**Hand-over note: folding camera quadcopter**

I visited a toy maker today. They want a small folding quadcopter with cameras for beginners, who carry it in a bag and film indoors or outside in calm weather. They plan 200,000 a year.

**What it must do**
- Fly for 10 minutes on one charge of a single 3.7 V lithium cell, drawing 15 W in hover.
- Flying mass 95 g, battery included.
- Folded, fit their carry case, 140 x 100 x 60 mm inside.
- Obey their present 2.4 GHz handset out to 100 m in the open.
- Send live video to a phone. The forward view must be settable from level to straight down before take-off. The pilot can switch in flight to a second view, straight down.

**Handling**
- The user changes the battery without tools and can't put it in upside down. It charges outside the craft from their 5 V Micro-USB B lead, within 3 hours.
- One press on the craft stops all rotors, even if its software hangs.
- An open arm's end takes 14 N, downward or further open. A rotor hub takes 14 N from the side. Smaller outside parts, such as a foot or the camera, take 10 N.
- In a crash, a knocked arm should give way before it breaks.

**Where it works**
- Dry air, 10 to 40 °C, no more than a light breeze.

**Who makes it**
- They run their own toolroom, moulding hall, board assembly, printing and packing lines. Regional suppliers cover sheet metal, castings, machined and sintered parts, wire goods, rubber, foam, textiles, motors, cells and electronic modules.

The handset, carry case and charging lead exist already and aren't part of this job.

The designer's answer:

## What 95 g and 15 W ask of the rotors

Each rotor carries 0.23 N in hover. The ideal power is T^1.5/√(2ρA): 0.77 W for a 106 mm rotor and 1.4 W for a 60 mm one. Large rotors win, if they fold.

A 106 mm rotor hovers at about 7,000 rpm and 2.6 mN m (estimate). A 7 x 16 mm coreless motor of 17,000 rpm/V gives 0.56 mN m per ampere, so driving directly would take 4.6 A each. A 5:1 stage brings that to 0.9 A before gear losses.

| Choice | Taken | Alternative | Why it loses |
|---|---|---|---|
| Drive | 106 mm rotor, 9:45 gears | 60 mm rotor, direct | 1.8 times the ideal hover power |
| Motor | lying in the arm, crown gear | upright beside the shaft | can and shaft stand 20.5 mm, this pod 16.2; a taller rear rotor lifts the front arm too, so 52.3 mm becomes 60.9 |
| Folded arms | front pair above rear pair | all at one level | another 9.6 mm arm on each side: 90 + 19 = 109 mm wide |
| Blades | two, swinging on posts | rigid rotor | laid along the body it makes 183 mm of length, laid across 167 mm of width |

## Stacking four arms beside the body

The front arms sit 21.5 mm above the rear ones. They fold 114° rearward, the rear arms 115.5° forward. The rear pair goes first, because the front legs swing through its place. The front arm's root is stepped up to pass 1.8 mm over the folded rear hub.

Folded, the craft measures about 119 x 90 x 52 mm. Open, it spans 268 x 236 mm over the rotors.

Two hinge levels need three layers of body. The rear knuckles turn between lower shell and frame, the front ones between frame and upper shell. A separate belly cover gives access to the video board.

## An arm that holds, yet gives way

Each knuckle has a hollow 6 mm trunnion above and runs on a 4 mm pin below. An acetal leaf drops into one notch when the arm is open and another when it is folded. It should let go at about 100 mN m (estimate), or 0.1/0.0695 = 1.4 N at a front pod. A knock in the folding direction therefore folds the arm. A knock the other way meets a hard stop. That must become a replaceable peg, which holds 14 x 0.0695 = 0.97 N m and shears above it before the arm breaks; its section, and the room for the arm to swing on, have to be worked out.

Pushed down with 14 N, the front arm's root sees 14 x 62 = 870 N mm on about 36 mm³: 24 MPa, where ABS yields near 40. The hinge is harder pressed. The knuckle pries up on its socket with 14 x 64/9.3 = 96 N, which the shell's 1.7 mm screws must hold. Pushed further open, the rear arm presses its stop with 14 x 66/6.6 = 140 N. Neither the screws' pull-out nor the stop is worked out yet.

## Carrying the rotor in a 17 mm pod

The crown gear's teeth face down onto the pinion. A collar on the shaft takes the lift to the upper bush, and the cap takes it through two screws into the arm. End play is 0.2 mm.

A 14 N knock on the hub acts 10.3 mm above the upper bush: 144 N mm on a 1.5 mm shaft is 435 MPa. Soft 420 steel would bend, so the shaft is hardened to 48 HRC, which takes its yield past 1,000 MPa. The ABS hub grips only 4 mm of it, and that seat still needs its own sum.

The motor lies in two saddles. Rotor wash enters six vents, runs along the can and leaves through slots in the under-cover. On a 40 °C day I expect saddles near 77 °C, which is close for ABS. If a test bears that out, the arms need a heat-resistant grade or larger vents.

## Two views and one stop button

The front camera tilts 90° by hand on two pins, and O-rings hold it by friction. A second module looks down through the belly. The video board switches between them and has its own WiFi, apart from the handset's receiver.

The button is a tongue cut free in the upper shell. It holds the processor in reset; resistors then pull the motor transistors' gates down, so all four motors stop whatever the program does.

## A pack that fits one way

A 700 mAh cell holds 2.6 Wh. Its case slides in from the tail under a rail. Two keys in the tunnel's lower corners pass the bevelled foot but refuse the square top edge. The user pinches the grip to free the latch. The pack carries its fuse, charger and Micro-USB port.

## Materials and processes at 200,000 a year

This volume pays for a mould for every plastic piece. Walls are about 1 mm with 0.7° draft. Tall edges where mould halves shut on each other lean 3.5°.

| Pieces | Material | Process |
|---|---|---|
| Frame, upper and lower shells, belly cover, grille | ABS | injection moulded; a slide for the frame's tunnel, lamp seats drilled in the grille |
| 4 arms, 4 under-covers, 4 gear caps, 2 legs, 8 hub plates | ABS | injection moulded |
| Camera bracket, front and back | black ABS | injection moulded, housing glued |
| Battery tray and lid | ABS | injection moulded, ultrasonically welded |
| 8 blades | PP | injection moulded, two hands |
| Light window | PC | injection moulded |
| 4 crown gears, 4 detent leaves | acetal | injection moulded |
| 4 pinions | PA6 | injection moulded |
| 4 rotor shafts | stainless 420 | headed, knurled, hardened, ground |
| 8 bushes | bronze | sintered, oiled |
| Motor pads; barometer pad | rubber; foam | die cut |
| Flight, video and charger boards | FR4 | etched, reflowed |

Bought in: motors in two hands, cell, camera modules, lamps, switch, connectors, O-rings and screws.

## Leads through moving joints

Motor leads rise through the trunnions' 3.8 mm bores, wide enough for their plugs, to the flight board. Cameras and lamps have four-way plugs. The video board's feed has five-way plugs, so it fits nowhere else. Feed and front camera lead have slack loops, so they can be plugged in with the belly cover lying beside the body.

## Building up from the lower shell

1. Complete each arm with motor, under-cover, spindle, cap and blades.
2. Lay in the lower shell, the rear arms and their leaves. Add the frame, its screws and the flight board.
3. Add the front arms, leaves and grille. Plug in the leads, then fix the upper shell with six screws from below.
4. Fit camera, belly cover and pack.

For service, four screws open the belly. The upper shell comes off only after that, because the belly cover hides its shoulder screws.

## Check against the brief

| Target | Verdict |
|---|---|
| 95 g | **Missed**: estimate 107 g (body 31, boards 9, pack 21, arms 36, rotors 8, camera 2) |
| 15 W in hover | **Missed**: at 95 g the estimate is 12 + 3 = 15 W, with nothing in hand; at 107 g, 12 W x 1.13^1.5 for the motors + 3 W ≈ 17 W |
| 10 minutes | **Missed**: 2.6 Wh/17 W ≈ 9 minutes to an empty cell |
| 140 x 100 x 60 mm case | Met with the blades laid back along the arms: 119 x 90 x 52 mm |
| Handset to 100 m | To be tested |
| Live video, both views | Tilt met, 0 to 90°; video link to be tested |
| Battery by hand, one way up | Met by shape; latch force to be tested |
| Charge within 3 hours | To be tested: 0.7 Ah/0.36 A = 1.9 h, plus the taper at the end |
| Stop despite hung software | Met: reset acts without the program |
| 14 N on arm and hub | To be tested: arm root and shaft hold on paper; hinge screws, open stops and the hub's seat are unproven and must be worked out first |
| 10 N on foot and camera | To be tested: the leg's single screw sees about 98 N; its hold in the ABS and the camera's pins are still to be calculated |
| Arm gives way in a crash | Missed in the opening direction; about 1.4 N when folding, to be tested |
| 10 to 40 °C, light breeze | To be tested: hot saddles, thin lift margin |
| 200,000 a year | Not shown yet: every plastic piece is drawn for moulding, but cavities, cycle times and assembly hours have to be worked out with their halls |

The excess mass is my own trade for 1 mm walls and stout hinges, and it costs flight time. It also leaves an estimated lift of only 128/107 = 1.2 times the weight at 3.7 V. Thinner walls in the body are the first place to recover grams, but 107 - 95 = 12 g must go, 39% of the body, so arms and pack must be thinned too, away from the hinges; how far has to be worked out against mould filling and the 14 N loads. At 95 g the draw is back to 15 W, and 2.6 Wh last 10.4 minutes to an empty cell. That is only 4% to spare, and a cell emptied this fast gives less than its rating, so the flight has to be timed before the cell is settled. If it falls short, a larger cell must go in, and its extra grams must come off elsewhere.

I haven't yet drawn the thinner walls or the shear pegs into the model below. Both hold up its release, since without them it misses the brief.

design.py (build123d, millimetres) builds the pieces and their assembly, and ends with product, the parts list, where each made piece names the folder of its shop programs. Its other words: bodies: what moves as one, the first standing still; joins: how the copies of a body hold; joints: a tree, each at 0 in the pose drawn; stops: copies that meet at the end of a range; couples: gears, screws, belts and cables; cables: drawn only; order: each copy with the way it comes from, and how far; show: about six seconds of the product at work; bends: pressed aside as the other moves; limbs: a latch, tab or flap that bends as part of its piece; yearly: how many are made in a year; spec: the ratings, loads, sizes and flows of such a product; drives: what moves each axis; tools: tool points with their payload; balances: it walks, flies, swims or balances. Part 1 of 3:

FILE: design.py
"""Folding camera quadcopter. The nose points to -y, the left side to +x."""
import math
from collections import namedtuple
from functools import cache

from build123d import *


# ---------------------------------------------------------------- sizes
WALL, PLATE, RIB, DRAFT, PLAY, TIGHT = 1.0, 1.1, 0.9, 0.7, 0.2, 0.04
SLOPE = math.tan(math.radians(DRAFT))
SHUT_OFF, COVE, RIB_COVE = 3.5, 0.5, 0.3  # lean of the edges where a mould shuts on itself; radii of inside corners between walls, and at the roots of ribs
SHUT_SLOPE = math.tan(math.radians(SHUT_OFF))

# Thread-forming screws: shank, pilot, clearance hole, room for the head, boss
Screw = namedtuple("Screw", "d pilot clear head boss")
SMALL, LARGE = Screw(1.4, 1.1, 1.6, 2.9, 3.1), Screw(1.7, 1.35, 1.9, 3.5, 3.6)

# Arms. Along an arm, x runs outward from the rotor axis, +y is the side that folds to the body, z = 0 is the underside.
# tongue: underside of the root; crest: height 52 from the rotor; top_step, low_step: where the slanted steps meet the inner and the outer flank
Arm = namedtuple("Arm", "hub z angle length fold tongue crest top_step low_step low_run")
FRONT = Arm((81, -65), 29.5, -28.5, 69.5, 114, 3.1, 14.6, (-53.6, -58.5), (-42, -48), 2.5)
REAR = Arm((76, 64.5), 8, 31, 66, 115.5, 4.3, 15.3, (-51.7, -55.9), (-48.3, -53.5), 3)
ARM_W, ARM_H, CREST_AT, CROSS_FALL, TONGUE_H, CRANK, ROOT_BLEND = 9.6, 12.4, 52, 0.16, 7, 3, 10
EDGE_R, POD_BLEND = 0.5, 3
VENT_D, VENT_X, VENT_PITCH, VENT_Y = 2.7, -17.3, 5.5, 2.05
AIR_WAY, OUTLET_X, OUTLET_L = 3.2, -26.5, 7  # the rotor's wash enters the vents, runs along the motor through both saddles, and leaves by two slots in the under-cover
COVER_SCREW_X, ROOT_SCREW, WELL_SEAT, PILOT_DEPTH, LONG_PILOT = -33, 8, 1.3, 3.7, 5.6
TONGUE_WALLS, TONGUE_FROM, HOOK_L = (2.2, 1.4), -46, 1.1  # the outer and inner walls thicken toward the root

# Arm hinges
KNUCKLE_R, KNUCKLE_WALL, TRUNNION_D, TRUNNION_H, WIRE_WAY, PIN_D, PIN_H = 5.2, 1.4, 6, 1.7, 3.8, 4, 2.1  # the motor's plug, 3.4 over its corners, passes the trunnion
HEEL, FACE_PLAY, EYE_T, BUTTRESS, HINGE_PAD = 1.2, 0.12, 1.8, (9, 11.4, 6.5, 4), 0.8
# Detent: after 0.15 of play and draft, the leaf is bent 0.22 (5 N, 12 MPa) in a notch and 0.66 between the notches. It presses the arm on its stop with 20 mN m and lets go at about 100.
LEAF_L, LEAF_H, LEAF_T, LEAF_END_T, LEAF_X, LEAF_SPAN, LEAF_PLAY, KEEPER_H = 18.4, 7.2, 1.2, 0.8, -5.4, 17.2, 0.05, 6
NOSE_H, NOSE_R, NOSE_FLANK, NOSE_RELIEF = 1.05, 0.5, 60, 0.3
NOTCH, NOTCH_FLOOR, NOTCH_FLANK, NOTCH_LEAD = 0.6, 0.7, 50, 2.7  # each notch lies NOTCH_LEAD degrees beyond its stop, so that the nose rides on one flank

# Pods
POD_D, POD_WALL, POD_SEAM, POD_LIP, CAP_TOP, CAP_DISH = 17.2, 1.1, 8, 0.6, 16.2, 15.2
SPIGOT_R = 8  # centres the cap and its bush without play
LUG_Y, LUG_D, LUG_FOOT, LUG_SEAT, STUB_D, STUB_TOP, BULGE_X, BULGE_R = 9.7, 4, 0.8, 1.2, 3.1, 12.4, 5.3, 6  # the stubs are tall enough to close over their pilot holes
LEG_TOP, LEG_TIP = (0.4, 10, -4.1, 1.7), (1.4, 9.8, -4.4, -1.6)  # x from, x to, y front, y back
LEG_HOLE, LEG_HOLE_D, LEG_SCREW, LEG_PEG, LEG_PEG_D = (5.2, -13.4), 2.8, (4.8, -1.3), (8.9, 0.3), 1.4

# Rotor drive: 7 x 16 coreless motor, 9 : 45 crown gear stage of module 0.3
MOTOR_D, MOTOR_L, MOTOR_X, MOTOR_Z, MOTOR_SHAFT_D, MOTOR_SHAFT_L = 7, 16, -9.5, 5.2, 1, 4.5
MOTOR_PAD, MOTOR_PAD_X = (6, 4, 0.8), -16  # rubber, squeezed by a quarter
MODULE, PINION_TEETH, CROWN_TEETH, SHIFT, BACKLASH = 0.3, 9, 45, 0.35, 0.03
PINION_TIP, PINION_ROOT, PINION_L, PINION_WAY = 1.73, 1.02, 3.6, 4.5
CROWN_TIP, CROWN_ROOT, CROWN_WEB = MOTOR_Z + 1.2, MOTOR_Z + 1.9, 0.9
CROWN_FLANKS = [(6.4, 0.07, 0.23), (7.1, 0.06, 0.39)]  # radius, half a tooth at its tip and at its root
# End play below and above. On the lower bush the teeth keep 0.03 of backlash and 0.04 at their tips; lifted against the upper bush, the contact ratio is 1.07.
GEAR_HUB_D, GEAR_HOLE_D, GEAR_HOLE_R, END_PLAY = 3.6, 2, 4.1, (0.13, 0.07)
SHAFT_D, SHAFT_END_D, SHAFT_Z, SHAFT_STEP, SHAFT_TOP, COLLAR_D, COLLAR_T = 1.5, 1.4, 1.8, 13.5, 17.1, 2.6, 0.6  # the hub's knurl is thinner, to pass the bush; its step lies inside the hub
SHAFT_WIRE, GEAR_SEAT_Z = 1.6, 4.5  # the gear's knurl is rolled on the wire; both journals are ground after hardening, and the gear slips over the lower one
BUSH_D, BUSH_FLATS, BUSH_L, BUSH_BORE, BUSH_Z, BUSH_BOSS = 4, 3.6, 2, 1.54, (2.05, 9.8), 6
COLLAR_TOP = BUSH_Z[1] - END_PLAY[1]
GEAR_TOP, CAP_FLOOR = COLLAR_TOP - COLLAR_T, BUSH_Z[1] + BUSH_L + RIB

# Rotors
HUB_TOP, HUB_L, HUB_W, HUB_PLATE, HUB_GAP, HUB_FOOT, HUB_NECK, HUB_POST, HUB_JOINT = 22.8, 20, 7.4, 1.4, 2.4, 13.1, 3.6, 4.7, 20.4  # the hub's neck reaches down into the cap, for a deep seat on the shaft
HUB_FLOOR, HUB_SEAT = HUB_TOP - HUB_PLATE - HUB_GAP, HUB_TOP - 1.2
BLADE_AT, BLADE_PIN, BLADE_ROOT_W, BLADE_ROOT_L, BLADE_SWING, ROTOR_R = 6.2, 2.5, 6.8, 8.3, 110, 53
# From the blade's pivot: distance, leading edge y and z, trailing edge y and z, thickness; z from the top of the lower hub
BLADE_NECK, BLADE_WIDEST, BLADE_TIP = (2.4, 3, 1.7, -3, 0.95, 1.1), (12, 6.1, 1.9, -8, -2.3, 1.1), (47.5, 4.6, 1.2, -2.7, -0.6, 0.8)
BLADE_EDGE, BLADE_CAMBER, BLADE_TIP_R = 0.6, 0.04, 1.8

# Body. Plans give the left half from nose to tail as (x, y, bow of the edge that follows).
BELLY_Z, SHELL_Z, LOW_SEAM, CHIN_Z, DECK_Z = 8, 11.1, 19.5, 27, 31
SHELF_Z = FRONT.z + FRONT.tongue - PLAY
HIGH_SEAM = SHELF_Z + TONGUE_H + 2 * PLAY
WAIST, BODY_Y, BELLY_Y, SHOULDER_Y, HEAD_Y = 19, -43.2, -0.4, -12.2, -41.3
BODY_PLAN, TAIL_BOW = [(WAIST, BODY_Y), (WAIST, 10, 0.25), (17.2, 29), (14, 39)], 0.7
HEAD_PLAN, NOSE_BOW, HEAD_LEAN, BROW_R = [(16.2, -66), (25.5, -55.3, 0.6), (27.3, -19.6), (17, -10.4)], 2, 0.11, 1.1
# Roof: y, height of the spine, x of the crease, fall of the facet outside it
ROOF, CROWN = [(42, 41.1, 11.1, 0.4), (19, 44.5, 13.1, 0.38), (-10, 46.5, 14.8, 0.33), (-40, 47.1, 15.5, 0.27), (-70, 45.3, 15.2, 0.2)], 0.7
# Facets under the nose and round the chin: a point and the outward direction of each
UNDER_NOSE = [((0, -65, 37), (0, -1, -1)), ((0, HEAD_Y, SHELF_Z - WALL), (0, -0.12, -1))]
CHIN = [((0, -59.6, CHIN_Z), (0, -1, -0.36)), ((11.1, -59.6, CHIN_Z), (0.9, -0.43, -0.25)), ((-11.1, -59.6, CHIN_Z), (-0.9, -0.43, -0.25))]
SPONSON_PLAN, SPONSON_Z, SPONSON_FALL = [(11, 3.8), (27.4, 20.8), (25.8, 32.8), (17.5, 38), (11, 39)], 30.6, (0.5, 0.02)
FLUTES, FLUTE_W, SPONSON_R, TAIL_R = (0.3, 0.45, 0.6), 0.8, 0.6, 1
BELLY_LEAN, BELLY_RAKE, SHELL_CHAMFER = 0.15, 0.19, 2.4
BUTTON_Y, BUTTON_D, BUTTON_SLIT, NECK_W, NECK_Y, PLUNGER_D = -10.2, 7.5, 0.8, 3.4, -4.2, 2
WINDOW_Y, WINDOW_L, WINDOW_W, WINDOW_R, WINDOW_RIM = 9.3, 20.4, 4.2, 1.4, 1

# Nose grille, seen from the front as (x, z), and the recesses round its lamps as (toward the middle, up)
GRILLE = [(0, 39.3), (8, 38.7), (15.6, 36.6), (18.3, 34.7), (23.3, 35), (24, HIGH_SEAM), (23.6, 42.2), (15.8, 43.4), (0, 43.9)]
GRILLE_GAP, GRILLE_WALL, GRILLE_Y, GRILLE_END, EAR_Z, EAR_T, SLOT_H, SLOT_PITCH, SLOT_L, SLOT_STEP, SLOT_DEPTH = 0.08, 2.2, -53.5, -55.4, 35.1, 1.2, 0.55, 1.1, 2.6, 3.4, 0.55
SLOT_TOP, SLOT_ROWS, FAN_X, FAN_ENDS = 42.7, (3, 3, 3, 4, 5), 17.2, (19.2, 18.6, 18)  # slots in each column from the middle out, and beside the lamp
EYE_ALONG, EYE_Z, LAMP_SEAT, LAMP_D, LAMP_SINK, LAMP_FLANGE, LAMP_BOSS = 0.57, 38.4, 3, 2.9, 5.2, 1, 4.6  # seat of a 3 mm LED
EYE_STEPS = [([(-2, 3.0), (-2.6, -1.2), (-1, -2.9), (3.2, -2.9), (5.4, -0.7), (1.6, 3.3)], 0.3), ([(-1.3, 2.4), (-2, -1.3), (0.9, -2.3), (3.3, -1), (0.9, 2.4)], 0.6)]

# Inside the body
TUNNEL_X, FLOOR_Z = 12.3, LOW_SEAM + WALL
PACK_W, PACK_H, PACK_Y, LID_Z = 24.2, 12, (-20, 47), 31.4
PACK_KEY, GRIP_W, GRIP_Y, GRIP_RIBS, GRIP_PITCH = 1.4, 16, 41.5, 3, 2.1
BRIDGES, BRIDGE_W, BRIDGE_Z = (-13.5, 34.7), 3.6, FLOOR_Z + PACK_H + PLAY
RAIL_W, RAIL_T, GUIDES, MOUTH_Y, MOUTH_FLARE, SILL = 4, 1.3, (-18, -9), 25, 0.01, 0.2
CELL, SOCKET, BLADE_PITCH = (20, 48, 7.5), (8, 6.5, 5), 4  # the 752045 pouch is 45 long, and 48 with its protection board
LATCH_W, LATCH_T, LATCH_Y, LATCH_BARB, LATCH_DIP, LATCH_TRAVEL = 12, 1.8, 19.5, 0.8, 5.4, 2.6  # about 4 N on the grip free it
BOARD_Z, BOARD_T, BOARD_X, BOARD_Y, BOARD_SCREWS, BOARD_RESTS = 34.2, 0.8, 13.2, (-34, 22), [(15.4, 0), (-15.4, 0)], (-26, -13.5, 19)
BOARD_TOP = BOARD_Z + BOARD_T
SWITCH_Y, SWITCH, STEM_H, SWITCH_TRAVEL, PLUNGER_GAP, PLUG_Y = -12.5, (4.2, 3.2, 1.8), 0.7, 0.2, 0.15, -24.5
BAROMETER, PAD_AT, PAD, PAD_R = (-8.2, 4.8), (-8.2, 4), (6, 5, 3), 0.8  # open-cell foam, adhesive along two edges only, so that the sensor's port stays open
AIR_SLOT, AIR_PITCH = 1.2, 3
VIDEO_Z, VIDEO_X, VIDEO_Y, VIDEO_SCREWS, DOWN_CAMERA_Y = 14.4, 16, (-34.4, -7.6), [(-13.6, -32), (13.6, -10)], -22
NOSE_SCREW, SHOULDER_SCREW, TAIL_SCREW = (21, -48), (15.6, -15.1), (15.6, 13.4)
BELLY_SCREWS, SHELL_SCREW, FOOT, UNDER_BOSS_Z, SHELL_LUG = [(10.5, -37.5), (10.5, -4.6)], (11, 13.4), (8, 29), 15, (25.25, -44.5)
BRACKET_SCREW, BRACKET_TAB, BRACKET_SEAT, NOTCH_Z = (3.2, -39.5), 2, 1.1, 13.5

# Camera, about its tilt axis
CAMERA_Y, CAMERA_Z, CAMERA_W, CAMERA_H, CAMERA_L, CAMERA_R, CAMERA_TILT = -51.2, 18.2, 19, 13, 10.4, 2, 90
BEZEL, BEZEL_DEPTH, LENS_D, LENS_RING = (15.4, 9.6), 0.8, 6.5, 8.8
BARREL_D, BARREL_X, DISC_D, DISC_X, KNOB_D, KNOB_X, PIVOT_D, BRACKET_X = 8, 12.2, 9.6, 13.7, 6.6, 16.9, 3, 16
SENSOR, RING_CORD, RING_SQUEEZE, LEAD_SLOT = (8.5, 8.5, 3.8), 1, 0.18, 2.4  # 3 x 1 O-rings give the friction
SENSOR_BOARD, SENSOR_CHIP, SENSOR_PLAY = (11, 10, 0.6), (5, 5, 0.6), 0.03  # the module's own board, with its JPEG and USB chip

# The four rotors: name, arm, side, sense seen from above (1 anticlockwise), direction of the hub, how far each blade is swung
Rotor = namedtuple("Rotor", "name arm side sense angle swing", defaults=[(0, 0)])
ROTORS = [Rotor("front left", FRONT, 1, -1, 54, (0, 6)), Rotor("front right", FRONT, -1, 1, -55), Rotor("rear left", REAR, 1, 1, -50, (2, -2)), Rotor("rear right", REAR, -1, -1, 46.5, (0, 2))]

# Connectors as (x, y, turn)
MOTOR_PLUGS = [(9.7, -24, 0), (-9.7, -24, 0), (9.7, 18.6, 180), (-9.7, 18.6, 180)]
LAMP_PLUG, VIDEO_FEED, VIDEO_INLET, CAMERA_PLUGS = (-4.5, -30.8, 0), (5.1, -30.8, 0), (1, -30.9, 180), [(9.6, -30.9, 180), (7, -11, 180)]
ANTENNA_PAD, WIFI_MODULE, WIFI_SOCKET = (-3, 19.8), (-7, -16.6), (-13.1, -21.1)

SIDES = (1, -1)
UP = (Align.CENTER, Align.CENTER, Align.MIN)
DOWN = (Align.CENTER, Align.CENTER, Align.MAX)


# ---------------------------------------------------------------- forms that several pieces use
def pairs(*points):
    """Each (x, y) on both sides."""
    return [(side * x, y) for x, y in points for side in SIDES]


def whole(half, front_bow=0, back_bow=0):
    """The full plan from its left half."""
    bows = [p[2] if len(p) > 2 else 0 for p in half[:-1]]
    left = [(p[0], p[1], b) for p, b in zip(half, [*bows, back_bow])]
    return left + [(-p[0], p[1], b) for p, b in zip(half[::-1], [*bows[::-1], front_bow])]


def outline(corners, z=0, inset=0):
    """A closed wire through anticlockwise corners (x, y, bow), drawn inset inside them."""
    points = [Vector(c[0], c[1], z) for c in corners]
    bows = [c[2] if len(c) > 2 else 0 for c in corners]
    chords = [b - a for a, b in zip(points, points[1:] + points[:1])]
    normals = [Vector(c.Y, -c.X).normalized() for c in chords]
    turns = [math.degrees(2 * math.atan(2 * b / c.length)) for b, c in zip(bows, chords)]
    moved = []
    for k, p in enumerate(points):
        before, after = normals[k - 1].rotate(Axis.Z, turns[k - 1]), normals[k].rotate(Axis.Z, -turns[k])
        moved.append(p - (before + after) * (inset / (1 + before.dot(after))))
    ends = zip(moved, moved[1:] + moved[:1], points, chords, normals, bows)
    return Wire([Edge.make_three_point_arc(a, p + c / 2 + n * (bow - inset), b) if bow else Edge.make_line(a, b) for a, b, p, c, n, bow in ends])


def ruled(*sections):
    """A solid with straight sides through the sections; flat sides stay planes."""
    faces = [Face(sections[0]), Face(sections[-1])]
    for lower, upper in zip(sections, sections[1:]):
        for a, b in zip(lower.edges(), upper.edges()):
            flat = a.geom_type == GeomType.LINE and abs((a % 0).cross(b @ 0 - a @ 0).dot(b % 0)) < 1e-9
            faces.append(Face(Wire.make_polygon([a @ 0, a @ 1, b @ 1, b @ 0])) if flat else Face.make_surface_from_curves(a, b))
    return Solid(Shell(faces))


def prism(corners, wide_z, narrow_z, inset=0, slope=SLOPE):
    """A plan carried from wide_z to narrow_z, with draft."""
    return ruled(outline(corners, wide_z, inset), outline(corners, narrow_z, inset + slope * abs(narrow_z - wide_z)))


def oblong(x0, x1, y0, y1):
    (x0, x1), (y0, y1) = sorted((x0, x1)), sorted((y0, y1))
    return [(x0, y0), (x1, y0), (x1, y1), (x0, y1)]


def rounded(width, length, r):
    x, y, bow = width / 2, length / 2, r * (1 - math.sqrt(0.5))
    return [(x - r, -y, bow), (x, r - y), (x, y - r, bow), (x - r, y), (r - x, y, bow), (-x, y - r), (-x, r - y, bow), (r - x, -y)]


def block(x0, x1, y0, y1, z0, z1):
    return prism(oblong(x0, x1, y0, y1), z0, z1, slope=0)


def rib(x0, x1, y0, y1, root_z, free_z):
    """A rib of these sizes at its free edge, thicker at its root."""
    return prism(oblong(x0, x1, y0, y1), root_z, free_z, -SLOPE * abs(free_z - root_z))


def shut_off(plan, floor_z, mouth_z):
    """An opening of this plan at its floor; its edges lean out, so that the mould's halves shut on each other without galling."""
    return prism(plan, floor_z, mouth_z, slope=-SHUT_SLOPE)


def post(at, d, root_z, free_z):
    """A round boss or core pin, d across at its free end."""
    high = abs(free_z - root_z)
    return Solid.make_cone(d / 2 + SLOPE * high, d / 2, high, Plane((*at, root_z), z_dir=(0, 0, free_z - root_z)))


def bore(at, d, z0, z1):
    return Solid.make_cylinder(d / 2, abs(z1 - z0), Plane((*at, min(z0, z1))))


def behind(shape, point, normal, inset=0):
    """What lies behind a plane, by inset or more."""
    normal = Vector(normal).normalized()
    return shape - Plane(Vector(point) - normal * inset, z_dir=normal) * block(-200, 200, -200, 200, 0, 200)


def creases(shape, inside=False):
    """The outside or the inside edges at which the faces turn by 30 degrees or more."""
    normals, found = {}, ShapeList()
    for face in shape.faces():
        for edge in face.edges():
            normal = face.normal_at(edge @ 0.5)
            if edge in normals and normal.get_angle(normals[edge]) > 30 and (normal.cross(normals[edge]).dot(edge % 0.5) < 0) == inside:
                found.append(edge)
            normals[edge] = normal
    return found


def eased(room, *mouths):
    """A room with its edges rounded, except those that lie at the heights of its mouths: the walls round it meet in coves."""
    room = room.solid()
    return room.fillet(COVE, [e for e in creases(room) if all(abs(e.center().Z - z) > 0.01 for z in mouths)])


def twins(shape):
    return [shape, shape.mirror(Plane.YZ)]


def mirrored(shape):
    """The other hand of a piece."""
    with BuildPart() as other:
        add(shape)
        mirror(about=Plane.XZ, mode=Mode.REPLACE)
    return other.part


def screw_well(at, outside_z, top_z, screw=LARGE):
    """A hollow post that sinks a screw's head: the post, and what is cored from it."""
    seat = top_z - WALL
    return post(at, screw.head + 2 * RIB, outside_z + WALL / 2, top_z), [post(at, screw.head, outside_z - 1, seat), bore(at, screw.clear, seat - 1, top_z + 1)]


# ---------------------------------------------------------------- arms
def way(arm):
    """1 for the front arms, which fold rearward; -1 for the rear arms."""
    return -1 if arm.angle > 0 else 1


def arm_place(arm, side):
    return Location((side * arm.hub[0], arm.hub[1], arm.z), (0, 0, arm.angle if side > 0 else 180 - arm.angle))


def pivot(arm, side=1):
    """The folding axis, at the floor that the knuckle stands on."""
    return (arm_place(arm, side) * Pos(-arm.length, CRANK * side * way(arm), arm.tongue - PLAY)).position


def under_step(flanks, run, pod_z, root_z, shift=0):
    """All beneath a slanted step across the arm, which lies at pod_z up to the given places and at root_z a run further in."""
    sections = []
    for y in (-ARM_W * 2.5, ARM_W * 2.5):
        x = shift + (flanks[0] + flanks[1]) / 2 + (flanks[0] - flanks[1]) * y / ARM_W
        sections.append(Wire.make_polygon([(20, y, -20), (20, y, pod_z), (x, y, pod_z), (x - run, y, root_z), (-110, y, root_z), (-110, y, -20)]))
    return ruled(*sections)


def under_arm(arm, inset=0):
    return under_step(arm.low_step, arm.low_run, inset, arm.tongue + inset, 0.75 * inset)


def under_top(arm, inset=0):
    """All beneath the arm's sloping top and its tongue."""
    run, rise = 8, 10
    top = arm.tongue + TONGUE_H - inset
    step = under_step(arm.top_step, run, top + rise, top, run + 0.6 * inset)
    climb = (arm.crest - ARM_H) / (CREST_AT - POD_D / 2)
    return behind(step, (-POD_D / 2, 0, ARM_H), (climb, -CROSS_FALL, 1), inset)


def beam(arm):
    """The outside of an arm from its pod to its knuckle."""
    x, y = -arm.length, ARM_W / 2
    plan = [(x + HEEL, -y), (0, -y), (0, y), (x + ROOT_BLEND, y, -0.4), (x + 2.5, CRANK + 4.4), (x + HEEL, CRANK)]
    knuckle = post((x, CRANK), 2 * (KNUCKLE_R - SLOPE * (20 - arm.tongue)), 0, 20)
    form = (((prism(plan, 0, 20) + knuckle) & under_top(arm)) - under_arm(arm)).solid()
    back = max(form.faces(), key=lambda f: f.area * f.normal_at().Z)
    return form.fillet(EDGE_R, [e for e in back.edges() if e.center().X < -1])


def pod_blend():
    """The hollow curves from both flanks into the pod."""
    r, y = POD_D / 2 - 0.05, ARM_W / 2 - 0.05
    centre = Vector(-math.sqrt((r + POD_BLEND) ** 2 - (y + POD_BLEND) ** 2), y + POD_BLEND)
    on_pod = centre.normalized() * r
    bow = math.sqrt(POD_BLEND ** 2 - (on_pod - Vector(centre.X, y)).length ** 2 / 4) - POD_BLEND
    return prism([(centre.X, -y, bow), (on_pod.X, -on_pod.Y), (on_pod.X, on_pod.Y, bow), (centre.X, y)], 0, POD_SEAM)


def notch(arm, angle):
    """A groove up the knuckle for the detent's nose."""
    high = TONGUE_H / 2 + 1
    floor, half, spread = KNUCKLE_R - SLOPE * TONGUE_H / 2 - NOTCH, NOTCH_FLOOR / 2, 1 / math.tan(math.radians(NOTCH_FLANK))
    groove = prism([(floor, -half), (floor + 1, -half - spread), (floor + 1, half + spread), (floor, half)], high, -high, -SLOPE * high)
    return Pos(-arm.length, CRANK, arm.tongue + TONGUE_H / 2) * Rot(0, 0, angle) * groove


def channel_rooms(arm, inset, bottom, top, eye_out=0):
    """The open underside of an arm and of its knuckle, as high as wanted."""
    root, y, (outer, inner) = HEEL + 0.6 - arm.length, ARM_W / 2, (ARM_W / 2 + WALL - wall for wall in TONGUE_WALLS)
    plan = [(root, -outer), (TONGUE_FROM, -outer), (TONGUE_FROM + 5, -y), (MOTOR_X + WALL, -y), (MOTOR_X + WALL, y), (TONGUE_FROM + 1.6, y), (TONGUE_FROM, inner), (root, inner)]
    trough = prism(plan, bottom, top, inset + SLOPE * bottom)
    return trough, post((eye_out - arm.length, CRANK), 2 * (KNUCKLE_R - KNUCKLE_WALL + WALL - inset - SLOPE * (top - arm.tongue)), bottom, top)


def cover_screws(arm):
    """x and underside height of the two screws."""
    return [(COVER_SCREW_X, 0), (ROOT_SCREW - arm.length, arm.tongue)]


SADDLES, SADDLE_LEG = (VENT_X - VENT_PITCH / 2, VENT_X + VENT_PITCH / 2), 1.3
LUGS = [(0, LUG_Y), (0, -LUG_Y)]
WELL_TOP = WELL_SEAT + WALL
PINION_WAY_END = MOTOR_X + MOTOR_SHAFT_L + 0.4


def motor_seat():
    return Solid.make_cylinder((MOTOR_D - TIGHT) / 2, MOTOR_L, Plane((MOTOR_X, 0, MOTOR_Z), z_dir=(-1, 0, 0)))


def pinion_way():
    return prism(oblong(MOTOR_X - 1, PINION_WAY_END, -PINION_WAY / 2, PINION_WAY / 2), -0.1, POD_SEAM, slope=SHUT_SLOPE)


def bush_seat(mouth_z, floor_z):
    """Two flats keep the bush from turning; the seat's floor and the gear shut it in."""
    flat = (BUSH_FLATS - TIGHT) / 2
    seat = bore((0, 0), BUSH_D - TIGHT, mouth_z, floor_z) & block(-BUSH_D, BUSH_D, -flat, flat, 0, CAP_TOP)
    return seat + Solid.make_cone(BUSH_D / 2 + 0.2, flat - 0.05, 0.4, Plane((0, 0, mouth_z), z_dir=(0, 0, floor_z - mouth_z)))


@cache
def arm_body(arm):
    centre, top = (-arm.length, CRANK), arm.tongue + TONGUE_H
    inside = under_top(arm, WALL / 2) & block(-90, 0, -ARM_W / 2 + WALL / 2, ARM_W / 2 - WALL / 2, -1, 20)
    motor_way = block(MOTOR_X - MOTOR_L, MOTOR_X, (TIGHT - MOTOR_D) / 2, (MOTOR_D - TIGHT) / 2, 0, MOTOR_Z)
    air_way = prism(oblong(MOTOR_X - MOTOR_L, MOTOR_X, -AIR_WAY / 2, AIR_WAY / 2), MOTOR_Z, 20)
    with BuildPart() as part:
        add(beam(arm))
        add(post((0, 0), POD_D + PLAY, 25, POD_SEAM), mode=Mode.SUBTRACT)
        add([post((0, 0), POD_D, 0, POD_SEAM), pod_blend()])
        if arm is FRONT:  # the swelling that carries the leg
            reach = math.acos((POD_D / 2 - BULGE_R) / BULGE_X)
            near, far = Vector(POD_D / 2 - 0.1, 0).rotate(Axis.Z, math.degrees(reach)), Vector(BULGE_X, 0) + Vector(BULGE_R, 0).rotate(Axis.Z, math.degrees(reach))
            add(prism([(near.X, -near.Y), (far.X, -far.Y, BULGE_X + BULGE_R - far.X), (far.X, far.Y), (near.X, near.Y)], 0, POD_SEAM))
        for x, y in LUGS:
            add(post((x, y), LUG_D - 0.1, LUG_FOOT, POD_SEAM))
            add(rib(-1.2, 1.2, y, math.copysign(POD_D / 2 - 0.5, y), LUG_FOOT, POD_SEAM))
        with Locations((0, 0, POD_SEAM)):
            Cylinder(SPIGOT_R, POD_LIP, align=UP)
        chamfer(part.edges().filter_by(GeomType.CIRCLE).filter_by(lambda e: abs(e.radius - SPIGOT_R) < 0.001).sort_by(Axis.Z)[-1], 0.15)
        add(eased(post((0, 0), POD_D - 2 * POD_WALL - 0.15, POD_SEAM + 1, WALL), POD_SEAM + 1), mode=Mode.SUBTRACT)
        # seat of the lower bush
        add(post((0, 0), BUSH_BOSS, WALL / 2, BUSH_Z[0] + BUSH_L))
        add([bush_seat(BUSH_Z[0] + BUSH_L, BUSH_Z[0]), post((0, 0), 2.6, BUSH_Z[0] + 0.5, WALL)], mode=Mode.SUBTRACT)
        # channel for the motor and its leads, and the way in for the pinion
        add([eased(room & under_top(arm, WALL), -1) for room in channel_rooms(arm, WALL, -1, 20)], mode=Mode.SUBTRACT)
        add(pinion_way(), mode=Mode.SUBTRACT)
        add(block(-POD_D / 2, -5, -2, 2, POD_SEAM, POD_SEAM + 1), mode=Mode.SUBTRACT)
        for x in SADDLES:
            add((rib(x - RIB / 2, x + RIB / 2, -ARM_W, ARM_W, 16, MOTOR_Z - SADDLE_LEG) & inside) - motor_seat() - motor_way - air_way)
        for x, z in cover_screws(arm):
            add(post((x, 0), SMALL.boss, 18, z + WELL_TOP) & inside)
            if z:  # the root boss is braced both ways
                add([rib(*plan, 18, z + WELL_TOP) & inside for plan in ((x, x + 7, -0.5, 0.5), (x - 0.6, x + 0.6, -ARM_W, 0))])
            else:
                fillet(part.edges(Select.NEW), COVE)
            add(bore((x, 0), SMALL.pilot, z, z + WELL_TOP + PILOT_DEPTH), mode=Mode.SUBTRACT)
        # the motor's back stop runs lengthwise from the screw boss, so that the air passes it
        add(rib(COVER_SCREW_X, MOTOR_X - MOTOR_L - 0.1, -RIB / 2, RIB / 2, 16, MOTOR_Z + 1.8) & inside)
        with Locations((VENT_X, 0, ARM_H)), GridLocations(VENT_PITCH, 2 * VENT_Y, 3, 2):
            Cylinder(VENT_D / 2, 6, mode=Mode.SUBTRACT)
        for at in LUGS:
            add(post(at, SMALL.clear, LUG_SEAT - 1, POD_SEAM + 1), mode=Mode.SUBTRACT)
            add(bore(at, SMALL.head, -1, LUG_SEAT), mode=Mode.SUBTRACT)
        # hollow trunnion, and the two notches of the detent
        with Locations((*centre, top)):
            Cylinder(TRUNNION_D / 2, TRUNNION_H, align=UP)
        chamfer(part.edges().filter_by(GeomType.CIRCLE).filter_by(lambda e: abs(e.radius - TRUNNION_D / 2) < 0.01).sort_by(Axis.Z)[-1], 0.3)
        add(bore(centre, WIRE_WAY, top - 2, top + 3), mode=Mode.SUBTRACT)
        chamfer(part.edges().filter_by(GeomType.CIRCLE).filter_by(lambda e: abs(e.radius - WIRE_WAY / 2) < 0.001).sort_by(Axis.Z)[-1], 0.2)
        opened = 180 + abs(arm.angle)
        add([notch(arm, opened + NOTCH_LEAD), notch(arm, opened - arm.fold - NOTCH_LEAD)], mode=Mode.SUBTRACT)
        if arm is FRONT:
            add(bore(LEG_SCREW, LARGE.clear, -1, WALL + 1), mode=Mode.SUBTRACT)
            add(post(LEG_PEG, LEG_PEG_D, -0.1, POD_SEAM - WALL), mode=Mode.SUBTRACT)
    return part.part


@cache
def arm_cover(arm):
    """The strip that closes an arm from below and presses its motor home."""
    gap, ends = 0.1, (-0.5, arm.tongue + EYE_T + 0.2)
    trough, eye = channel_rooms(arm, WALL + gap, *ends, gap)
    plan, y = eased(trough, *ends) + eye, PINION_WAY / 2 - gap - 2 * PLATE * SHUT_SLOPE
    with BuildPart() as part:
        add((plan & under_arm(arm, PLATE)) - under_arm(arm))
        # ribs along the motor, and the hook that lies on the pod's floor
        add((plan & block(COVER_SCREW_X, 0, -ARM_W, ARM_W, WALL / 2, WELL_TOP)) - prism(oblong(COVER_SCREW_X - 1, 0, -2.2, 2.2), WELL_TOP + 1, 0))
        add(block(MOTOR_X - 1, PINION_WAY_END - 2 * gap, -y, y, 0, PLATE))
        add(block(MOTOR_X + 1, PINION_WAY_END + HOOK_L, -y, y, WALL + gap / 2, WALL + gap / 2 + PLATE))
        # thicker from the root screw to the eye that runs on the hinge pin; the eye bears on the knuckle's wall, and so keeps the pin's thrust off the screw
        add(plan & block(-2 * arm.length, ROOT_SCREW - arm.length, -ARM_W, ARM_W, arm.tongue + WALL / 2, arm.tongue + EYE_T))
        for x, z in cover_screws(arm):
            well, cores = screw_well((x, 0), z, z + WELL_TOP, SMALL)
            add(well)
            add(cores, mode=Mode.SUBTRACT)
        with Locations((-arm.length, CRANK, arm.tongue - 1)):
            Cylinder((PIN_D + PLAY) / 2, EYE_T + 2, align=UP, mode=Mode.SUBTRACT)
        with BuildSketch():  # outlets of the motor's cooling air
            with Locations((OUTLET_X, 0)), GridLocations(OUTLET_L, AIR_SLOT + PLATE, 1, 2):
                SlotOverall(OUTLET_L, AIR_SLOT)
        extrude(amount=PLATE, mode=Mode.SUBTRACT)
    return part.part


def leg_form(inset=0):
    """A blade that leans forward, with its front corners rounded."""
    sections = []
    for (x0, x1, y0, y1), z, r in ((LEG_TOP, 0, 1.8), (LEG_TIP, -FRONT.z, 1.2)):
        x0, x1, y0, y1, r = x0 + inset, x1 - inset, y0 + inset, y1 + inset, max(r - inset, 0.4)
        lean = 0.15
        sections.append(outline([(x0, y1), (x0 + lean, y0 + r, 0.28 * r), (x0 + lean + r, y0), (x1 - lean - r, y0, 0.28 * r), (x1 - lean, y0 + r), (x1, y1)], z))
    return ruled(*sections)


@cache
def leg():
    sole = 1.4
    across = Plane((LEG_HOLE[0], 5, LEG_HOLE[1]), z_dir=(0, -1, 0))
    with BuildPart() as part:
        add(leg_form())
        # hollow from behind
        room = Pos(0, 5, 0) * Rot(90, 0, 0) * prism(oblong(-5, 15, -PLATE - 0.2, sole - FRONT.z), 0, 12, slope=0.02)
        boss = Pos(0, 5, 0) * Rot(90, 0, 0) * prism(oblong(LEG_SCREW[0] - 1.7, LEG_SCREW[0] + 1.7, -LONG_PILOT - WALL, 1), 12, 0, -0.12)
        add((leg_form(PLATE) & room) - Solid.make_cone(3.9, 4.1, 12, across) - boss, mode=Mode.SUBTRACT)
        add(Solid.make_cone(LEG_HOLE_D / 2 - 0.15, LEG_HOLE_D / 2 + 0.05, 12, across), mode=Mode.SUBTRACT)
        add(post(LEG_PEG, LEG_PEG_D, -0.5, 1.8))
        add(bore(LEG_SCREW, LARGE.pilot, 1, -LONG_PILOT), mode=Mode.SUBTRACT)
        sole_face = part.faces().sort_by(Axis.Z)[0]
        chamfer(sole_face.edges().sort_by(Axis.Y)[:-1], 0.5)
    return part.part


def make_front_left_arm():
    return arm_body(FRONT)


def make_front_right_arm():
    return mirrored(arm_body(FRONT))


def make_rear_left_arm():
    return mirrored(arm_body(REAR))


def make_rear_right_arm():
    return arm_body(REAR)


def make_front_left_cover():
    return arm_cover(FRONT)


def make_front_right_cover():
    return mirrored(arm_cover(FRONT))


def make_rear_left_cover():
    return mirrored(arm_cover(REAR))


def make_rear_right_cover():
    return arm_cover(REAR)


def make_left_leg():
    return leg()


def make_right_leg():
    return mirrored(leg())


def make_gear_cap():
    r, z = POD_D / 2, BUSH_Z[1]
    outside = [(r, POD_SEAM), (r - 0.07, 12.9), (r - 0.35, 13.1), (r - 0.38, 14.3), (6.7, CAP_TOP), (5.7, CAP_TOP), (5.4, CAP_DISH)]
    middle = [(HUB_NECK / 2 + 0.4, CAP_DISH), (HUB_NECK / 2 + 0.36, CAP_FLOOR), (1.3, CAP_FLOOR), (1.3, z), (BUSH_BOSS / 2 + 0.1, z), (BUSH_BOSS / 2 + 0.15, CAP_DISH - WALL)]
    rebate = POD_SEAM + POD_LIP + 0.1
    inside = [(6.9, CAP_DISH - WALL), (7.25, 13.4), (7.3, 12.6), (r - POD_WALL - 0.05, 12.2), (r - POD_WALL, rebate), (SPIGOT_R, rebate), (SPIGOT_R, POD_SEAM + 0.1), (SPIGOT_R + 0.1, POD_SEAM)]
    with BuildPart() as part:
        with BuildSketch(Plane.XZ):
            Polygon(*(outside + middle + inside)[::-1], align=None)
        revolve(axis=Axis.Z)
        add(bush_seat(z, z + BUSH_L), mode=Mode.SUBTRACT)
        for x, y in LUGS:
            add(post((x, y), STUB_D, POD_SEAM, STUB_TOP - 1))
            with Locations((x, y, STUB_TOP - 1)):
                Cone(STUB_D / 2, 0.6, 1.3, align=UP)
            web = rib(-0.6, 0.6, math.copysign(r - 0.45, y), y, POD_SEAM, 14.5)
            add(behind(web, (0, y, STUB_TOP), (0, math.copysign(0.75, y), 1)))
            add(bore((x, y), SMALL.pilot, POD_SEAM - 1, POD_SEAM + PILOT_DEPTH), mode=Mode.SUBTRACT)
    return part.part


def make_detent_leaf():
    """A spring that tapers to its ends, lying with the nose up. The nose is ramped at both ends, to pass the knuckle's edge and clear its seat."""
    flank, end = math.radians(NOSE_FLANK), LEAF_END_T - LEAF_T
    side, shoulder = NOSE_R * math.sin(flank), NOSE_H - NOSE_R * (1 - math.cos(flank))
    foot, reach = side + shoulder / math.tan(flank), LEAF_H / 2 - NOSE_RELIEF
    with BuildPart() as part:
        with BuildSketch(Plane.YZ):
            with BuildLine():
                Polyline((-side, shoulder), (-foot, 0), (foot, 0), (side, shoulder))
                ThreePointArc((side, shoulder), (0, NOSE_H), (-side, shoulder))
            make_face()
        extrude(amount=reach, both=True)
        with BuildSketch(Plane.XZ):
            Polygon((-reach, 0), (reach, 0), (0, reach), align=None)
        extrude(amount=2 * foot, both=True, mode=Mode.INTERSECT)
        with BuildSketch(Plane.YZ):
            Polygon((-LEAF_L / 2, -LEAF_T), (LEAF_L / 2, -LEAF_T), (LEAF_L / 2, end), (foot, 0), (-foot, 0), (-LEAF_L / 2, end), align=None)
        extrude(amount=LEAF_H / 2, both=True)
    return part.part


# ---------------------------------------------------------------- rotor drive
def make_pinion():
    pitch_r, pressure = MODULE * PINION_TEETH / 2, math.radians(20)
    base_r = pitch_r * math.cos(pressure)
    involute = lambda a: math.tan(a) - a
    half = (MODULE * (math.pi / 2 + 2 * SHIFT * math.tan(pressure)) - BACKLASH) / (2 * pitch_r) + involute(pressure)
    flank = lambda r, hand: Vector(r, 0).rotate(Axis.Z, hand * math.degrees(half - involute(math.acos(min(base_r / r, 1)))))
    with BuildPart() as part:
        with BuildSketch(mode=Mode.PRIVATE) as tooth:
            with BuildLine():
                for hand in SIDES:
                    Polyline((0, 0), flank(base_r, hand))
                    ThreePointArc(*(flank(r, hand) for r in (base_r, (base_r + PINION_TIP) / 2, PINION_TIP)))
                Line(flank(PINION_TIP, 1), flank(PINION_TIP, -1))
            make_face()
        with BuildSketch():
            Circle(PINION_ROOT)
            with PolarLocations(0, PINION_TEETH):
                add(tooth.sketch)
            Circle((MOTOR_SHAFT_D - 0.01) / 2, mode=Mode.SUBTRACT)  # the shaft's knurl gives the grip
        extrude(amount=PINION_L)
        Cone(MOTOR_SHAFT_D / 2 + 0.1, MOTOR_SHAFT_D / 2 - 0.05, 0.3, align=UP, mode=Mode.SUBTRACT)
    return part.part


def make_crown_gear():
    bottom, top = BUSH_Z[0] + BUSH_L + END_PLAY[0], GEAR_TOP
    tooth = Solid.make_loft([Wire.make_polygon([(r, -tip, CROWN_TIP), (r, tip, CROWN_TIP), (r, root, CROWN_ROOT), (r, -root, CROWN_ROOT)]) for r, tip, root in CROWN_FLANKS], ruled=True)
    with BuildPart() as part:
        with BuildSketch(Plane.XY.offset(CROWN_ROOT)):
            Circle(CROWN_FLANKS[1][0] + 0.03)
            with PolarLocations(GEAR_HOLE_R, 6):
                Circle(GEAR_HOLE_D / 2, mode=Mode.SUBTRACT)
        extrude(amount=CROWN_WEB)
        with PolarLocations(0, CROWN_TEETH):
            add(tooth)
        add([post((0, 0), GEAR_HUB_D, CROWN_ROOT + CROWN_WEB / 2, top), post((0, 0), GEAR_HUB_D, CROWN_ROOT + CROWN_WEB / 2, bottom)])
        add(bore((0, 0), SHAFT_WIRE - TIGHT, 0, top), mode=Mode.SUBTRACT)
        with Locations((0, 0, top)):
            Cone(SHAFT_WIRE / 2 - 0.1, SHAFT_WIRE / 2 + 0.2, 0.3, align=DOWN, mode=Mode.SUBTRACT)
    return part.part


# The gear is pressed up to the collar, which also carries the lift to the upper bush.
SHAFT_PROFILE = [(0, SHAFT_Z), (SHAFT_D / 2 - 0.15, SHAFT_Z), (SHAFT_D / 2, SHAFT_Z + 0.3), (SHAFT_D / 2, GEAR_SEAT_Z), (SHAFT_WIRE / 2, GEAR_SEAT_Z + 0.15),
                 (SHAFT_WIRE / 2, GEAR_TOP), (COLLAR_D / 2 - 0.1, GEAR_TOP), (COLLAR_D / 2, GEAR_TOP + 0.1),
                 (COLLAR_D / 2, COLLAR_TOP - 0.1), (COLLAR_D / 2 - 0.1, COLLAR_TOP), (SHAFT_D / 2, COLLAR_TOP), (SHAFT_D / 2, SHAFT_STEP), (SHAFT_END_D / 2, SHAFT_STEP + 0.15),
                 (SHAFT_END_D / 2, SHAFT_TOP - 0.3), (SHAFT_END_D / 2 - 0.15, SHAFT_TOP), (0, SHAFT_TOP)]


def make_rotor_shaft():
    with BuildPart() as part:
        with BuildSketch(Plane.XZ):
            Polygon(*SHAFT_PROFILE, align=None)
        revolve(axis=Axis.Z)
    return part.part


def make_bush():
    with BuildPart() as part:
        with BuildSketch():
            Circle(BUSH_D / 2)
            Rectangle(2 * BUSH_D, BUSH_FLATS, mode=Mode.INTERSECT)
            Circle(BUSH_BORE / 2, mode=Mode.SUBTRACT)
        extrude(amount=BUSH_L)
    return part.part


def make_motor_pad():
    with BuildPart() as part:
        with BuildSketch():
            RectangleRounded(*MOTOR_PAD[:2], PAD_R)
        extrude(amount=MOTOR_PAD[2])
    return part.part


def make_motor_can():
    with BuildPart() as part:
        Cylinder(MOTOR_D / 2, MOTOR_L, align=DOWN)
        chamfer(part.edges().filter_by(GeomType.CIRCLE), 0.3)
        Cylinder(MOTOR_SHAFT_D / 2 + 0.02, MOTOR_L - 2, align=DOWN, mode=Mode.SUBTRACT)
    return part.part


def make_motor_shaft():
    with BuildPart() as part:
        with Locations((0, 0, MOTOR_SHAFT_L)):
            Cylinder(MOTOR_SHAFT_D / 2, MOTOR_SHAFT_L + MOTOR_L - 2.05, align=DOWN)
    return part.part


# ---------------------------------------------------------------- rotors
def make_lower_hub():
    with BuildPart() as part:
        with BuildSketch(Plane.XY.offset(HUB_FLOOR)):
            SlotOverall(HUB_L, HUB_W)
        extrude(amount=-HUB_PLATE)
        fillet(part.faces().sort_by(Axis.Z)[0].edges(), 0.4)
        add([post((0, 0), HUB_NECK, HUB_FLOOR - 1, HUB_FOOT), post((0, 0), HUB_POST, HUB_FLOOR - 0.5, HUB_JOINT)])
        with Locations((BLADE_AT, 0, HUB_FLOOR), (-BLADE_AT, 0, HUB_FLOOR)):
            Cylinder(BLADE_PIN / 2, HUB_GAP + 0.3, align=UP)
        chamfer(part.edges().group_by(Axis.Z)[-1], 0.2)
        add([bore((0, 0), SHAFT_D, 0, SHAFT_STEP + 0.15), bore((0, 0), SHAFT_END_D - TIGHT / 2, 0, SHAFT_TOP), bore((0, 0), SMALL.pilot, 0, HUB_TOP)], mode=Mode.SUBTRACT)
        with Locations((0, 0, HUB_FOOT)):
            Cone(SHAFT_D / 2 + 0.2, SHAFT_D / 2 - 0.1, 0.3, align=UP, mode=Mode.SUBTRACT)
    return part.part


def make_upper_hub():
    under = HUB_TOP - HUB_PLATE
    with BuildPart() as part:
        with BuildSketch(Plane.XY.offset(HUB_TOP)):
            SlotOverall(HUB_L, HUB_W)
        extrude(amount=-HUB_PLATE)
        fillet(part.faces().sort_by(Axis.Z)[-1].edges(), 0.4)
        add(post((0, 0), HUB_POST, under + 0.5, HUB_JOINT))
        with Locations((0, 0, HUB_TOP)):
            CounterBoreHole(SMALL.clear / 2, SMALL.head / 2, HUB_TOP - HUB_SEAT)
        with Locations((BLADE_AT, 0, under), (-BLADE_AT, 0, under)):
            Cylinder(BLADE_PIN / 2 + 0.04, 0.35, align=UP, mode=Mode.SUBTRACT)
    return part.part


def blade_rows(count=25):
    """Even steps along a straight taper, which the neck flares into."""
    rows = []
    for k in range(count):
        x = BLADE_NECK[0] + (BLADE_TIP[0] - BLADE_NECK[0]) * k / (count - 1)
        along = (x - BLADE_WIDEST[0]) / (BLADE_TIP[0] - BLADE_WIDEST[0])
        flare = math.sin(math.pi / 2 * min((x - BLADE_NECK[0]) / (BLADE_WIDEST[0] - BLADE_NECK[0]), 1)) ** 1.5
        shares = (flare, flare, flare, flare ** 2, flare)  # the trailing edge drops only once it is past the hub
        rows.append((x, *(n + (w + (t - w) * along - n) * share for n, w, t, share in zip(BLADE_NECK[1:], BLADE_WIDEST[1:], BLADE_TIP[1:], shares))))
    return rows


def blade_section(x, lead_y, lead_z, trail_y, trail_z, thick):
    lead, trail = Vector(x, lead_y, lead_z), Vector(x, trail_y, trail_z)
    middle = (lead + trail) / 2 + Vector(0, 0, BLADE_CAMBER * (lead_y - trail_y))
    edge, belly = Vector(0, 0, BLADE_EDGE / 2), Vector(0, 0, thick / 2)
    return Wire([Edge.make_three_point_arc(lead + edge, middle + belly, trail + edge), Edge.make_line(trail + edge, trail - edge),
                 Edge.make_three_point_arc(trail - edge, middle - belly, lead - edge), Edge.make_line(lead - edge, lead + edge)])


@cache
def make_anticlockwise_blade():
    tip, r, lead, trail = ROTOR_R - BLADE_AT, BLADE_TIP_R, BLADE_TIP[1] + 0.3, BLADE_TIP[3] - 0.6
    plan = [(0, -12), (tip - r, -12), (tip - r, trail, 0.2 * r), (tip, trail + r), (tip, lead - r, 0.2 * r), (tip - r, lead), (tip - r, 12), (0, 12)]
    with BuildPart() as part:
        add(Solid.make_loft([blade_section(*row) for row in blade_rows()]))
        add(prism(plan, -5, 5, slope=0), mode=Mode.INTERSECT)
        with BuildSketch(Plane.XY.offset(PLAY / 2)):
            with Locations(((BLADE_ROOT_L - BLADE_ROOT_W / 2) / 2, 0)):
                SlotOverall(BLADE_ROOT_L + BLADE_ROOT_W / 2, BLADE_ROOT_W)
        extrude(amount=HUB_GAP - PLAY)
        Cylinder((BLADE_PIN + PLAY) / 2, 10, mode=Mode.SUBTRACT)
    return part.part


def make_clockwise_blade():
    return mirrored(make_anticlockwise_blade())


# ---------------------------------------------------------------- body
BODY = whole(BODY_PLAN, 0, TAIL_BOW)
HEAD = whole(HEAD_PLAN, NOSE_BOW)
SKY, SEAM_INSET = 50, SLOPE * (DECK_Z - LOW_SEAM)

@cache
def under_roof(inset=0):
    """All beneath the arched spine and the facets beside it."""
    sections = []
    for y, z, crease, fall in ROOF:
        z -= inset * 1.04
        rim = z - CROWN - fall * (30 - crease)
        sections.append(Wire([Edge.make_three_point_arc((-crease, y, z - CROWN), (0, y, z), (crease, y, z - CROWN)),
                              *Wire.make_polygon([(crease, y, z - CROWN), (30, y, rim), (30, y, 20), (-30, y, 20), (-30, y, rim), (-crease, y, z - CROWN)], close=False).edges()]))
    return Solid.make_loft(sections)


@cache
def upper_form(inset=0):
    """The outside of the upper shell, or the room that lies inset inside it."""
    drop = 1 if inset else 0
    head = prism(HEAD, HIGH_SEAM - drop, SKY, inset - drop * 0.03, 0.03) & under_roof(inset)
    if not inset:
        brow = [e for e in head.edges() if min(v.Z for v in e.vertices()) > HIGH_SEAM + 1 and e.center().Y < -25 and (abs(e.center().X) > 17 or e.center().Y < -60)]
        head = head.solid().fillet(BROW_R, brow)
    back = prism(BODY, DECK_Z - drop, SKY, inset - drop * 0.03, 0.03) & under_roof(inset)
    if not inset:
        back = back.solid().fillet(TAIL_R, [e for e in back.edges() if e.center().Y > BODY_PLAN[-1][1] - 1 and min(v.Z for v in e.vertices()) > DECK_Z + 1])
    return head + behind(back, (0, SHOULDER_Y - 2 * drop, SHELF_Z), (0, -1, -SHUT_SLOPE))


@cache
def head_rooms(inset=0):
    """The frame's nose up to the seam, and the chin beneath it."""
    nose, chin = prism(HEAD, HIGH_SEAM + inset, CHIN_Z, inset - HEAD_LEAN * inset, HEAD_LEAN), prism(oblong(-WAIST, WAIST, -70, -30), 37 + inset, CHIN_Z + inset, inset, 0.02)
    for facet in UNDER_NOSE:
        nose = behind(nose, *facet, inset)
    for facet in CHIN:
        chin = behind(chin, *facet, inset)
    return [behind(room, (0, HEAD_Y, SHELF_Z), (0, 1, -SLOPE if inset else SHUT_SLOPE), 1.5 * inset) for room in (nose, chin)]


def head_form(inset=0):
    nose, chin = head_rooms(inset)
    return nose + chin


def sponson_form(inset=0):
    """The left housing over a rear hinge."""
    form = prism(SPONSON_PLAN, LOW_SEAM - inset, DECK_Z - inset, inset)
    form = behind(form, (WAIST, 12, SPONSON_Z), (*SPONSON_FALL, 1), inset).solid()
    return form if inset else form.fillet(SPONSON_R, [e for e in form.edges() if min(v.Z for v in e.vertices()) > LOW_SEAM + 1 and e.center().X > WAIST + 1])


def grille_outline(grow=0):
    """The opening that the grille fills, carried along y."""
    corners = [*GRILLE[:-1], GRILLE[-1], *[(-x, z) for x, z in GRILLE[-2:0:-1]]]
    return Rot(90, 0, 0) * prism(corners, -GRILLE_Y, 80, -grow, SLOPE)


def at_hinge(shapes, arm):
    """Shapes drawn about the front left pivot, at both pivots of a pair of arms."""
    return [twin for s in shapes for twin in twins(Pos(pivot(arm)) * (s if arm is FRONT else s.mirror(Plane.XZ)))]


FLANK = ARM_W / 2 + CRANK - 0.03  # from a pivot to the outer flank of its arm


def on_arm(x, y, angle):
    """A point beside an arm that stands at this angle, from its pivot."""
    return tuple(Vector(x, y).rotate(Axis.Z, angle))[:2]


def hinge_floor(arm):
    """Seat and pin of the knuckle, the two stops and the posts that trap the detent leaf."""
    opened, folded = -abs(arm.angle), arm.fold - abs(arm.angle)
    front, back, end, rest = LEAF_X + 0.1, LEAF_X - LEAF_T, LEAF_L / 2 + LEAF_PLAY, LEAF_SPAN / 2
    inner, thick, (near, far, long, high) = FLANK - 2 * CRANK, 1.3, BUTTRESS
    cradle = [(back - thick, rest), (back, rest), (back, end), (front + 0.2, end), (front + 0.2, end + thick), (back - thick, end + thick)]
    heel_stop = [(front, -4), (front, -7), on_arm(HEEL + 0.03, -FLANK - 0.6, opened), on_arm(HEEL + 0.03, -KNUCKLE_R - 0.15, opened)]
    posts = [prism(plan, -0.3, KEEPER_H) for plan in (heel_stop, oblong(front, front + thick, 4.3, 6.5), cradle, [(x, -y) for x, y in cradle[::-1]])]
    buttress = prism([on_arm(x, y, folded) for x, y in [(near, inner + 0.5), (ROOT_BLEND + 0.1, inner), (far, inner), (far, inner + long), (near, inner + long)]], -0.3, high)
    pin = post((0, 0), PIN_D, -0.3, PIN_H)
    return [bore((0, 0), 2 * KNUCKLE_R - 0.1, -0.3, PLAY - FACE_PLAY), pin.chamfer(0.3, None, [pin.edges().sort_by(Axis.Z)[-1]]), *posts, buttress]


def hinge_socket(reach):
    """The seat of a trunnion, slit for the leads, with two ribs that keep the detent leaf down."""
    z, top = TONGUE_H + PLAY + FACE_PLAY, 22
    ring = post((0, 0), TRUNNION_D + PLAY + 2 * PLATE, top, z) + [rib(reach, -2, y - RIB / 2, y + RIB / 2, top, TONGUE_H + 2 * PLAY) for y in (-2.9, 2.9)]
    mouth = Solid.make_cone((TRUNNION_D + PLAY) / 2 + 0.3, (TRUNNION_D + PLAY) / 2 - 0.1, 0.4, Plane((0, 0, z)))
    return ring - [post((0, 0), TRUNNION_D + PLAY - 2 * SLOPE * (top - z - 1), z - 1, top + 1), prism(oblong(-5, 0, -1.2, 1.2), z - 1, top + 1), mouth]


def button_slit():
    r, half = BUTTON_D / 2, NECK_W / 2
    outer = bore((0, BUTTON_Y), 2 * (r + BUTTON_SLIT), 44, SKY) + block(-half - BUTTON_SLIT, half + BUTTON_SLIT, BUTTON_Y, NECK_Y, 44, SKY)
    return outer - [bore((0, BUTTON_Y), 2 * r, 40, SKY), block(-half, half, BUTTON_Y, 0, 40, SKY)]


def window_plan(grow, z0=38, z1=SKY):
    return Pos(0, WINDOW_Y) * prism(rounded(WINDOW_W, WINDOW_L, WINDOW_R), z0, z1, -grow, 0)


SHELL_SCREWS = [(NOSE_SCREW, EAR_Z + EAR_T), (SHOULDER_SCREW, SHELF_Z), (TAIL_SCREW, DECK_Z)]  # place, foot of the post
PLUNGER_Z = BOARD_TOP + SWITCH[2] + STEM_H + PLUNGER_GAP


def tail_notch():
    return prism(oblong(-TUNNEL_X - 0.1, TUNNEL_X + 0.1, 30, 50), DECK_Z - 1, BRIDGE_Z)


def make_upper_shell():
    inside = upper_form(WALL / 2)
    below = inside + block(-30, 30, -70, 38, 20, DECK_Z) + block(-30, 30, -70, SHOULDER_Y - 1, 20, HIGH_SEAM)
    with BuildPart() as part:
        add(upper_form())
        room = upper_form(WALL).solid()
        add(room.fillet(COVE, [e for e in creases(room) if e.bounding_box().max.Z > (HIGH_SEAM if e.center().Y < 0 else DECK_Z)]), mode=Mode.SUBTRACT)
        add(grille_outline(GRILLE_GAP), mode=Mode.SUBTRACT)
        add(tail_notch(), mode=Mode.SUBTRACT)
        # screw posts, the button's plunger, and the hinge sockets with their braces
        ring, top, foot = TRUNNION_D / 2 + 0.6, 22, HIGH_SEAM - SHELF_Z
        across, *along = [rib(*plan, top, foot) for plan in ((ring, 8, -0.55, 0.55), (-0.55, 0.55, ring, 10), (-0.55, 0.55, NOSE_SCREW[1] - pivot(FRONT).Y + 1.2, -ring))]
        posts = [post(at, LARGE.boss, SKY, z) & below for place, z in SHELL_SCREWS[:2] for at in pairs(place)]
        add([*posts, post((0, SWITCH_Y), PLUNGER_D, SKY, PLUNGER_Z) & below, *(s & inside for s in at_hinge(along, FRONT))])
        fillet(part.edges(Select.NEW), RIB_COVE)
        add([s & inside for s in at_hinge([hinge_socket(LEAF_X - LEAF_T - 0.4), across], FRONT)])
        x, y = TAIL_SCREW
        add(twins((post(TAIL_SCREW, LARGE.boss, SKY, DECK_Z) & below) + (rib(x, WAIST, y - 1.2, y + 1.2, SKY, DECK_Z) & inside)))
        for place, z in SHELL_SCREWS:
            add([post(at, LARGE.pilot - 0.1, z - 1, z + (6.5 if place is NOSE_SCREW else 9)) for at in pairs(place)], mode=Mode.SUBTRACT)
        x, y = SHELL_LUG  # stands past the seam, inside the frame's flank
        add(twins((rib(x - 1.3, 30, y - 0.6, y + 0.6, SKY, HIGH_SEAM) & inside) + block(x - 1.3, x, y - 0.6, y + 0.6, HIGH_SEAM - 1.2, HIGH_SEAM)))
        add([button_slit(), window_plan(0)], mode=Mode.SUBTRACT)
    return part.part


def make_light_window():
    with BuildPart() as part:
        add((window_plan(-0.05) & under_roof()) - under_roof(WALL + 0.5))
        add((window_plan(WINDOW_RIM) & under_roof(WALL + 0.02)) - under_roof(2 * WALL + 0.05))
    return part.part


def eye_plane(side):
    """On the slanted corner of the nose, with z pointing out."""
    a, b = (Vector(side * p[0], p[1], EYE_Z) for p in HEAD_PLAN[:2])
    out = Vector(side * (b - a).Y, -abs((b - a).X)).normalized()
    return Plane(a + (b - a) * EYE_ALONG - out * HEAD_LEAN * (HIGH_SEAM - EYE_Z), x_dir=Vector(0, 0, 1).cross(out), z_dir=out)


def eye_recess(corners, depth):
    """At the left lamp; its sides run straight ahead."""
    mouth = eye_plane(1) * Face(outline([(-u, v) for u, v in corners[::-1]]))
    return Solid.extrude(Pos(0, -depth / eye_plane(1).z_dir.Y, 0) * mouth, (0, -3, 0))


@cache
def nose_wall(inset):
    return prism(HEAD, HIGH_SEAM, 30, inset, HEAD_LEAN) + prism(HEAD, HIGH_SEAM, SKY, inset, 0.03)


def grille_slots():
    """Columns that grow deeper toward the corners of the nose, and three slots that fan out beside each lamp."""
    # blind, since bars between open slots would be too thin to fill
    slots = []
    for column, rows in enumerate(SLOT_ROWS):
        x = (column + 0.5) * SLOT_STEP
        for row in range(rows):
            z = SLOT_TOP - row * SLOT_PITCH - 0.4 * (x / FAN_X) ** 2
            slots += twins(Pos(x, 0, z) * Rot(0, 0.15 * x, 0) * block(-SLOT_L / 2, SLOT_L / 2, -72, -55, -SLOT_H / 2, SLOT_H / 2))
    for row, end in enumerate(FAN_ENDS):
        z = SLOT_TOP - 0.5 - row * SLOT_PITCH
        slots += twins(block(FAN_X, end, -72, -55, z - SLOT_H / 2, z + SLOT_H / 2))
    return slots


def lamp_boss():
    """The shoulder for the left lamp's flange; its inner side runs straight ahead to the wall."""
    deep, rise, out = LAMP_SINK - LAMP_FLANGE, GRILLE_WALL + 0.3, eye_plane(1).z_dir
    lean = rise * out.X / -out.Y + 0.2
    shoulder, foot = outline(rounded(LAMP_BOSS, LAMP_BOSS, 1.8), -deep), outline(rounded(LAMP_BOSS + lean, LAMP_BOSS + 0.2, 1.8), rise - deep)
    return eye_plane(1) * ruled(shoulder, Pos(-lean / 2, 0) * foot)


def lamp_seats():
    return twins(eye_plane(1) * bore((0, 0), LAMP_SEAT, -6, 1))
